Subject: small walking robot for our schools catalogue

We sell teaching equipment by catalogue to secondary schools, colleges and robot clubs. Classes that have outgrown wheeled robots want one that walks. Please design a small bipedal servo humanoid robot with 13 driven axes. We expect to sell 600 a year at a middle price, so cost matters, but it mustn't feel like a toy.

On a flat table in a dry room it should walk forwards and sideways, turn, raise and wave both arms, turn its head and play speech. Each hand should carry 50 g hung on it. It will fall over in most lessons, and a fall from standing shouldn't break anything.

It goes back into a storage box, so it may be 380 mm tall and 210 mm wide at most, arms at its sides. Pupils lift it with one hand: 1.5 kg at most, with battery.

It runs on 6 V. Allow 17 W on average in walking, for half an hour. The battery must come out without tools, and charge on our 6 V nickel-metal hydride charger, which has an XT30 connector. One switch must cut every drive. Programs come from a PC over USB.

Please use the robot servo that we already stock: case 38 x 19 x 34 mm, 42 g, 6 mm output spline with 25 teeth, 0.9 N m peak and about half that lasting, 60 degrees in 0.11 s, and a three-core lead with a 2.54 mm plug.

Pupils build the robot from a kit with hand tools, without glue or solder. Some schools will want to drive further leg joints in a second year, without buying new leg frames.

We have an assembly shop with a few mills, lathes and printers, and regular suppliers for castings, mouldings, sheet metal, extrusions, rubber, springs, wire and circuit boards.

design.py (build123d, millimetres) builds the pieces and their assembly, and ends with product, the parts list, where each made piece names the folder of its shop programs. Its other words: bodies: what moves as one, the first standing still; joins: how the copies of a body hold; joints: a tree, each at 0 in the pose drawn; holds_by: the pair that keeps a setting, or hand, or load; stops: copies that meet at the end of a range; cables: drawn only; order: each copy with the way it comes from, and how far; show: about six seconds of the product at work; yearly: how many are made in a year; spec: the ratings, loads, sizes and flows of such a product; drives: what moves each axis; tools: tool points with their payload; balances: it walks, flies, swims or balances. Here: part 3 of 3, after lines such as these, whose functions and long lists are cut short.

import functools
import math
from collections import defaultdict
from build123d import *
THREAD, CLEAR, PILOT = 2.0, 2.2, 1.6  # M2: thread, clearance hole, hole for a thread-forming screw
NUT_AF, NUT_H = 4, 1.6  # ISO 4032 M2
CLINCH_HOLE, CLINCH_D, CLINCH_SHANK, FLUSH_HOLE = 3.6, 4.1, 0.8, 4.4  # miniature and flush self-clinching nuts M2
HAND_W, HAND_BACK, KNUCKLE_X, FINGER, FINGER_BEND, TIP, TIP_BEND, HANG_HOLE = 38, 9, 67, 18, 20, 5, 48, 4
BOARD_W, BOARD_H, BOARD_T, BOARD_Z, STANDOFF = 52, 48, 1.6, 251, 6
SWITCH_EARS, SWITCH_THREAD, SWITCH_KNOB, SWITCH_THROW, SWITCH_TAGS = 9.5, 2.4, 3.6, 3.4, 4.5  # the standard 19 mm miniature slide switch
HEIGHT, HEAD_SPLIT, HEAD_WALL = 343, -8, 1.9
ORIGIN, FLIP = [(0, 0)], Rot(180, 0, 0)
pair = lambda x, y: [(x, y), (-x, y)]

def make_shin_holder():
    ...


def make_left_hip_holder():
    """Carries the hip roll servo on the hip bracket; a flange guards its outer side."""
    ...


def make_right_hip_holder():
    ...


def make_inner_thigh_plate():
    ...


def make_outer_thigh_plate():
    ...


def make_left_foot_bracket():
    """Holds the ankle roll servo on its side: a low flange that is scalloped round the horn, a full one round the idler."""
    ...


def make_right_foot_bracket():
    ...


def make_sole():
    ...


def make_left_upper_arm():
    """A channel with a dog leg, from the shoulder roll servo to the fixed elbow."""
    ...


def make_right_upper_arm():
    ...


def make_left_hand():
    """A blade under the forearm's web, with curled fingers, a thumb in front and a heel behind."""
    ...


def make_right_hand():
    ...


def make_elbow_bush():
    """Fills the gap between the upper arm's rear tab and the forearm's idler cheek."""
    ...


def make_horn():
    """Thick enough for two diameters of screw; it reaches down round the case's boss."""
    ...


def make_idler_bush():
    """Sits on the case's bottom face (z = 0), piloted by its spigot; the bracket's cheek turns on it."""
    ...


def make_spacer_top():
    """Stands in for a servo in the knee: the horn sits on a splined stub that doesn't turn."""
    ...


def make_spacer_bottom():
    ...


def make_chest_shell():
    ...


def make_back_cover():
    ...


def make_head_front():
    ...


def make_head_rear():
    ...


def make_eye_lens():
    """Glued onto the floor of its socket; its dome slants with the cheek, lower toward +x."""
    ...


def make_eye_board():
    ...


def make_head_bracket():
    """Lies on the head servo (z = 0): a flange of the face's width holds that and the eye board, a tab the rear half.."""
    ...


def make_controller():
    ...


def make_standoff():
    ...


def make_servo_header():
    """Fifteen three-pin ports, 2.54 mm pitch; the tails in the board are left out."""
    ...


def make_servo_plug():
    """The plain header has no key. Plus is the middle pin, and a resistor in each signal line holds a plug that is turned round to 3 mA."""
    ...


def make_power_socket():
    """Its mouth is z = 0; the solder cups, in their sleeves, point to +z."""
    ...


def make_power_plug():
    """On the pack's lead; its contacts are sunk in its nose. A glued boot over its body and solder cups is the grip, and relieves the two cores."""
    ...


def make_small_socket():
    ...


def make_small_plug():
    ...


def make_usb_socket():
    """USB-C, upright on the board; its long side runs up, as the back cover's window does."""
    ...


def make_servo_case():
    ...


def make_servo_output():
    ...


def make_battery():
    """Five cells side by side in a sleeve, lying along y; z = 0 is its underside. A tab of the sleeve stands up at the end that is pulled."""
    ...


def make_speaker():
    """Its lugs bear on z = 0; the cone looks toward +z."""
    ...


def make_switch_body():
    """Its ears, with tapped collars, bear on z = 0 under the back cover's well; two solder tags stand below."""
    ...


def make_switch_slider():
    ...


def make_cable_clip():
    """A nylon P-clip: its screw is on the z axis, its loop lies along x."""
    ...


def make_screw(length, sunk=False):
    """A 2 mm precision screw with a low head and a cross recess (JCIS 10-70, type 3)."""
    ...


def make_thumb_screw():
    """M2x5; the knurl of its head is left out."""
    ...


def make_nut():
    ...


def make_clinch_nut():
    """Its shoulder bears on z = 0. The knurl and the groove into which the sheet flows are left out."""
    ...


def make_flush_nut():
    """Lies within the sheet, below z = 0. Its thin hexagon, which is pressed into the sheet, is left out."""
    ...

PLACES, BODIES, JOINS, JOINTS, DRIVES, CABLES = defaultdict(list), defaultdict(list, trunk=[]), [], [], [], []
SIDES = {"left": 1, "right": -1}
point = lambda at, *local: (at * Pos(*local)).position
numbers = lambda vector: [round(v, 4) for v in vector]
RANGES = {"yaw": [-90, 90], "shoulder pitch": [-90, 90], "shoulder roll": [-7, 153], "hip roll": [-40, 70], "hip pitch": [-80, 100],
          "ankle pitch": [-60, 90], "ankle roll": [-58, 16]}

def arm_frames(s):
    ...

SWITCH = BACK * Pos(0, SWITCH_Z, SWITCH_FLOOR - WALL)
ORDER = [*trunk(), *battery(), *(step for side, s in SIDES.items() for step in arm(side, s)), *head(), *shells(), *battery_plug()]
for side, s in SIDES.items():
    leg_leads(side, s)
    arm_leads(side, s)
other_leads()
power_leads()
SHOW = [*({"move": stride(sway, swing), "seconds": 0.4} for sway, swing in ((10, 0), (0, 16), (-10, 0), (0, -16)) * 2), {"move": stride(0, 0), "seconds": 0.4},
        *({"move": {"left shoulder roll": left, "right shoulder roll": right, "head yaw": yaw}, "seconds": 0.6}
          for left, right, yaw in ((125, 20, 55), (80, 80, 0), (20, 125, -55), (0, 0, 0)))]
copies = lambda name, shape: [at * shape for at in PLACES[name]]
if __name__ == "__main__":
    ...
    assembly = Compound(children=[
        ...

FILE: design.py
        *copies("Shin holder", make_shin_holder()),  # Shin holder
        *copies("Left hip holder", make_left_hip_holder()),  # Left hip holder
        *copies("Right hip holder", make_right_hip_holder()),  # Right hip holder
        *copies("Inner thigh plate", make_inner_thigh_plate()),  # Inner thigh plate
        *copies("Outer thigh plate", make_outer_thigh_plate()),  # Outer thigh plate
        *copies("Left foot bracket", make_left_foot_bracket()),  # Left foot bracket
        *copies("Right foot bracket", make_right_foot_bracket()),  # Right foot bracket
        *copies("Sole", make_sole()),  # Sole
        *copies("Left upper arm", make_left_upper_arm()),  # Left upper arm
        *copies("Right upper arm", make_right_upper_arm()),  # Right upper arm
        *copies("Left hand", make_left_hand()),  # Left hand
        *copies("Right hand", make_right_hand()),  # Right hand
        *copies("Head bracket", make_head_bracket()),  # Head bracket
        *copies("Horn", make_horn()),  # Horn
        *copies("Idler bush", make_idler_bush()),  # Idler bush
        *copies("Elbow bush", make_elbow_bush()),  # Elbow bush
        *copies("Spacer top", make_spacer_top()),  # Spacer top
        *copies("Spacer bottom", make_spacer_bottom()),  # Spacer bottom
        *copies("Chest shell", make_chest_shell()),  # Chest shell
        *copies("Back cover", make_back_cover()),  # Back cover
        *copies("Head front", make_head_front()),  # Head front
        *copies("Head rear", make_head_rear()),  # Head rear
        *copies("Eye lens", make_eye_lens()),  # Eye lens
        *copies("Eye board", make_eye_board()),  # Eye board
        *copies("Controller", make_controller()),  # Controller
        *copies("Standoff", make_standoff()),  # Standoff
        *copies("Servo header", make_servo_header()),  # Servo header
        *copies("Servo plug", make_servo_plug()),  # Servo plug
        *copies("Power socket", make_power_socket()),  # Power socket
        *copies("Power plug", make_power_plug()),  # Power plug
        *copies("Small socket", make_small_socket()),  # Small socket
        *copies("Small plug", make_small_plug()),  # Small plug
        *copies("USB socket", make_usb_socket()),  # USB socket
        *copies("Servo case", make_servo_case()),  # Servo case
        *copies("Servo output", make_servo_output()),  # Servo output
        *copies("Battery", make_battery()),  # Battery
        *copies("Speaker", make_speaker()),  # Speaker
        *copies("Switch body", make_switch_body()),  # Switch body
        *copies("Switch slider", make_switch_slider()),  # Switch slider
        *copies("Cable clip", make_cable_clip()),  # Cable clip
        *copies("Horn screw", make_screw(5.5)),  # Horn screw
        *copies("Tapping screw 6", make_screw(6)),  # Tapping screw 6
        *copies("Tapping screw 7", make_screw(7)),  # Tapping screw 7
        *copies("Tapping screw 8", make_screw(8)),  # Tapping screw 8
        *copies("Screw 3", make_screw(3)),  # Screw 3
        *copies("Screw 4", make_screw(4)),  # Screw 4
        *copies("Screw 5", make_screw(5)),  # Screw 5
        *copies("Screw 7", make_screw(7)),  # Screw 7
        *copies("Screw 12", make_screw(12)),  # Screw 12
        *copies("Sunk screw 3", make_screw(3, sunk=True)),  # Sunk screw 3
        *copies("Sunk screw 5", make_screw(5, sunk=True)),  # Sunk screw 5
        *copies("Thumb screw", make_thumb_screw()),  # Thumb screw
        *copies("Nut", make_nut()),  # Nut
        *copies("Clinch nut", make_clinch_nut()),  # Clinch nut
        *copies("Flush nut", make_flush_nut()),  # Flush nut
    ])

sheet = lambda folder: {"folder": folder, "material": "aluminium 5052-H32", "finish": "aluminium"}
moulded = lambda folder, material, finish: {"folder": folder, "material": material, "finish": finish}
bought = lambda name, finish, material, grams: {"bought": name, "finish": finish, "material": material, "grams": grams}


def screw(name, length, pitch=0.4, start=0, head="cross recess PH0"):
    return {"bought": f"{name}, {head}", "finish": "blackened steel", "material": "steel",
            "threads": [{"male": True, "d": THREAD, "pitch": pitch, "from": [0, 0, -start], "to": [0, 0, -length]}]}


def tapped(z0, z1, spots=ORIGIN, d=THREAD, pitch=0.4):
    return {"threads": [{"male": False, "d": d, "pitch": pitch, "from": [*spot, z0], "to": [*spot, z1]} for spot in spots]}


SERVO = "robot servo VS-S092J, 180 degrees of travel, 6 V, 0.9 N m, 0.11 s per 60 degrees, resin gears, potentiometer"
SLIDE_SWITCH = "miniature slide switch 0.5 A 50 V DC"

product = {
    "name": "Small bipedal servo humanoid robot, 13 axes",
    "yearly": 600,
    "pieces": {
        **{name: sheet(name.lower().replace(" ", "_")) for name in (
            "Short bracket", "Long bracket", "Ankle bracket", "Shin holder", "Left hip holder", "Right hip holder", "Inner thigh plate", "Outer thigh plate",
            "Left foot bracket", "Right foot bracket", "Sole", "Left upper arm", "Right upper arm", "Left hand", "Right hand", "Side plate", "Deck",
            "Front frame", "Rear frame", "Pelvis plate", "Battery holder", "Battery door", "Board tab", "Head bracket", "Shoulder hanger")},
        "Chest bar": {"folder": "chest_bar", "material": "steel DC01", "finish": "zinc steel"},
        "Horn": moulded("horn", "PA6-GF30", "black plastic"),
        "Idler bush": moulded("idler_bush", "acetal (POM)", "black plastic"),
        "Elbow bush": moulded("elbow_bush", "acetal (POM)", "black plastic"),
        "Spacer top": moulded("spacer_top", "PA6-GF30", "#1c1e1d plastic"),
        "Spacer bottom": moulded("spacer_bottom", "PA6-GF30", "#1c1e1d plastic"),
        "Chest shell": moulded("chest_shell", "ABS", "white plastic"),
        "Back cover": moulded("back_cover", "ABS", "white plastic"),
        "Head front": moulded("head_front", "ABS", "white plastic"),
        "Head rear": moulded("head_rear", "ABS", "white plastic"),
        "Eye lens": moulded("eye_lens", "PC", "#4f6f68 plastic"),
        "Battery pad": {"folder": "battery_pad", "material": "foam", "finish": "black rubber"},
        "Bay liner": {"folder": "bay_liner", "material": "PET", "finish": "white plastic"},
        "Controller": {"folder": "controller", "material": "FR4", "finish": "green plastic"},
        "Eye board": {"folder": "eye_board", "material": "FR4", "finish": "green plastic"},
        "Servo case": bought(SERVO, "#1c1e1d plastic", "PA6-GF30", 40),
        "Servo output": bought(SERVO, "black plastic", "PA6-GF30", 2),
        "Battery": bought("NiMH battery pack 6 V 1600 mAh, five high-rate 2/3 A cells, with a self-resetting 13 A strap fuse and a pull tab", "#23272b plastic", "steel", 120),
        "Speaker": bought("speaker 28 mm 8 ohm 2 W with lugs", "black plastic", "ABS", 7),
        "Switch body": bought(SLIDE_SWITCH, "zinc steel", "steel", 2) | tapped(0, -SWITCH_THREAD, pair(SWITCH_EARS, 0)),
        "Switch slider": bought(SLIDE_SWITCH, "black plastic", "PA6", 0.2),
        "Servo header": bought("pin header connector 3 x 15, 2.54 mm, 3 A a pin", "black plastic", "PA6", 2.5),
        "Servo plug": bought("servo lead plug, 3 pins, 2.54 mm, 3 A", "black plastic", "PA6", 0.4),
        "Power socket": bought("XT30U-M connector socket, 15 A lasting, 30 A for a minute", "#d9a521 plastic", "PA6", 0.9),
        "Power plug": bought("XT30U-F connector plug in a glued shrink boot, 15 A lasting, 30 A for a minute", "#d9a521 plastic", "PA6", 1.1),
        "Small socket": bought("JST B2B-PH connector socket, 2 A", "white plastic", "PA6", 0.2),
        "Small plug": bought("JST PHR-2 connector plug, 2 A", "white plastic", "PA6", 0.2),
        "USB socket": bought("upright USB-C connector socket, 10.5 mm high, 3 A", "zinc steel", "steel", 0.8),
        "Standoff": bought("hexagon standoff M2x6, tapped through", "brass", "brass", 0.4) | tapped(0, STANDOFF),
        "Cable clip": bought("nylon P-clip cable clamp 6 mm", "white plastic", "PA6", 0.15),
        "Horn screw": screw("low pan head tapping screw 2x5.5", 5.5, -0.6),  # the speaker has two of them too
        **{f"Tapping screw {n}": screw(f"low pan head tapping screw 2x{n}", n, -0.6) for n in (6, 7, 8)},
        **{f"Screw {n}": screw(f"low pan head screw M2x{n} with locking patch", n) for n in (3, 4, 5, 7, 12)},
        **{f"Sunk screw {n}": screw(f"precision screw JCIS 10-70 M2x{n}, 90 degree flat head of 3.5 mm, with locking patch", n, start=0.8) for n in (3, 5)},
        "Thumb screw": screw("knurled thumb screw M2x5", 5, head="head 6 mm"),
        "Nut": {"bought": "ISO4032 M2", "finish": "blackened steel"},
        "Clinch nut": bought("miniature self-clinching nut M2, knurled", "stainless steel", "stainless steel 303", 0.2) | tapped(-CLINCH_SHANK, NUT_H),
        "Flush nut": bought("flush self-clinching nut M2 for 1.5 mm sheet", "stainless steel", "stainless steel 303", 0.15) | tapped(-1.5, 0),
    },
    "bodies": dict(BODIES),
    "joins": JOINS,
    "joints": [*sorted(JOINTS, key=lambda joint: [*RANGES].index(joint["name"].split(" ", 1)[1])),
               {"name": "main switch", "type": "slide", "on": "trunk", "moves": "switch", "at": numbers(SWITCH.position), "axis": [-1, 0, 0],
                "range": [0, SWITCH_THROW], "holds_by": ["Switch body-1", "Switch slider-1"]}],
    "stops": [{"joint": "main switch", "at": end, "between": ["Switch slider-1", "Switch body-1"]} for end in (0, SWITCH_THROW)],
    "drives": DRIVES,
    "tools": [{"on": f"{side.capitalize()} hand-1", "at": numbers(point(arm_frames(s)["forearm"], KNUCKLE_X + FINGER, 0, 0)), "payload_kg": 0.05} for side, s in SIDES.items()],
    "balances": True,
    # Rails. 6 V: the NiMH pack, over its own strap fuse, the XT30 plug (15 A lasting, 30 A for a minute), 16 AWG leads to J1, the 25 A fuse F1 and the
    #   MOSFETs Q2 to Q4 (35 A each) to both servo headers. 2.8 A on average in walking; with all 13 servos stalled, 3 ohm each behind 0.08 ohm of
    #   pack and leads, 19.5 A at 4.5 V, and the strap fuse opens if that lasts. 3.3 V, 0.4 A at most: step-down converter U3 (1 A),
    #   for the amplifier and the eyes; it loses 0.15 W, a rise of 10 K.
    #   3.3 V, 0.1 A: regulator U2 behind diode D1 and C18, for the logic; the processor runs down to 3.5 V on the 6 V rail. An outside NiMH charger takes the pack's plug.
    # Servos: each has its own H-bridge and potentiometer, and no brake. It takes 2 A at stall on 6 V over its own three-core lead (signal through 2k2, 6 V,
    #   ground; 24 AWG, 3 A plug). Ports from the lowest up, on J6 for the left side and J5 for the right: 1 hip roll, 2 hip pitch, 5 ankle pitch,
    #   7 ankle roll, 13 shoulder pitch, 15 shoulder roll; the head is on port 11 of J6.
    # Speaker: amplifier U4, 0.6 W, two cores from J3. Eyes: transistor Q1, two cores from J4 to the eye board. Battery voltage: divider R1, R2 to the processor.
    # USB: socket J7, its data pair to the processor, 5k1 from each CC pin to ground. Its 5 V only tells the processor, through a divider, that a PC is there;
    #   it feeds no rail, so a PC can't drive the servos, and the pack powers the board while a program is loaded.
    # Stop: there is no button; the main switch, on two cores from J2, takes the gates' 0.6 mA and so cuts every drive, as does pulling the pack's plug. There is no fan.
    # Every servo lead is cut to its length, and its cores are drawn as separate cables
    "cables": CABLES,
    "order": ORDER,
    "show": SHOW,
    "spec": {"grams": 1300, "size": [180, None, HEIGHT], "volts": 6, "watts": 17, "run_hours": 0.5},
}
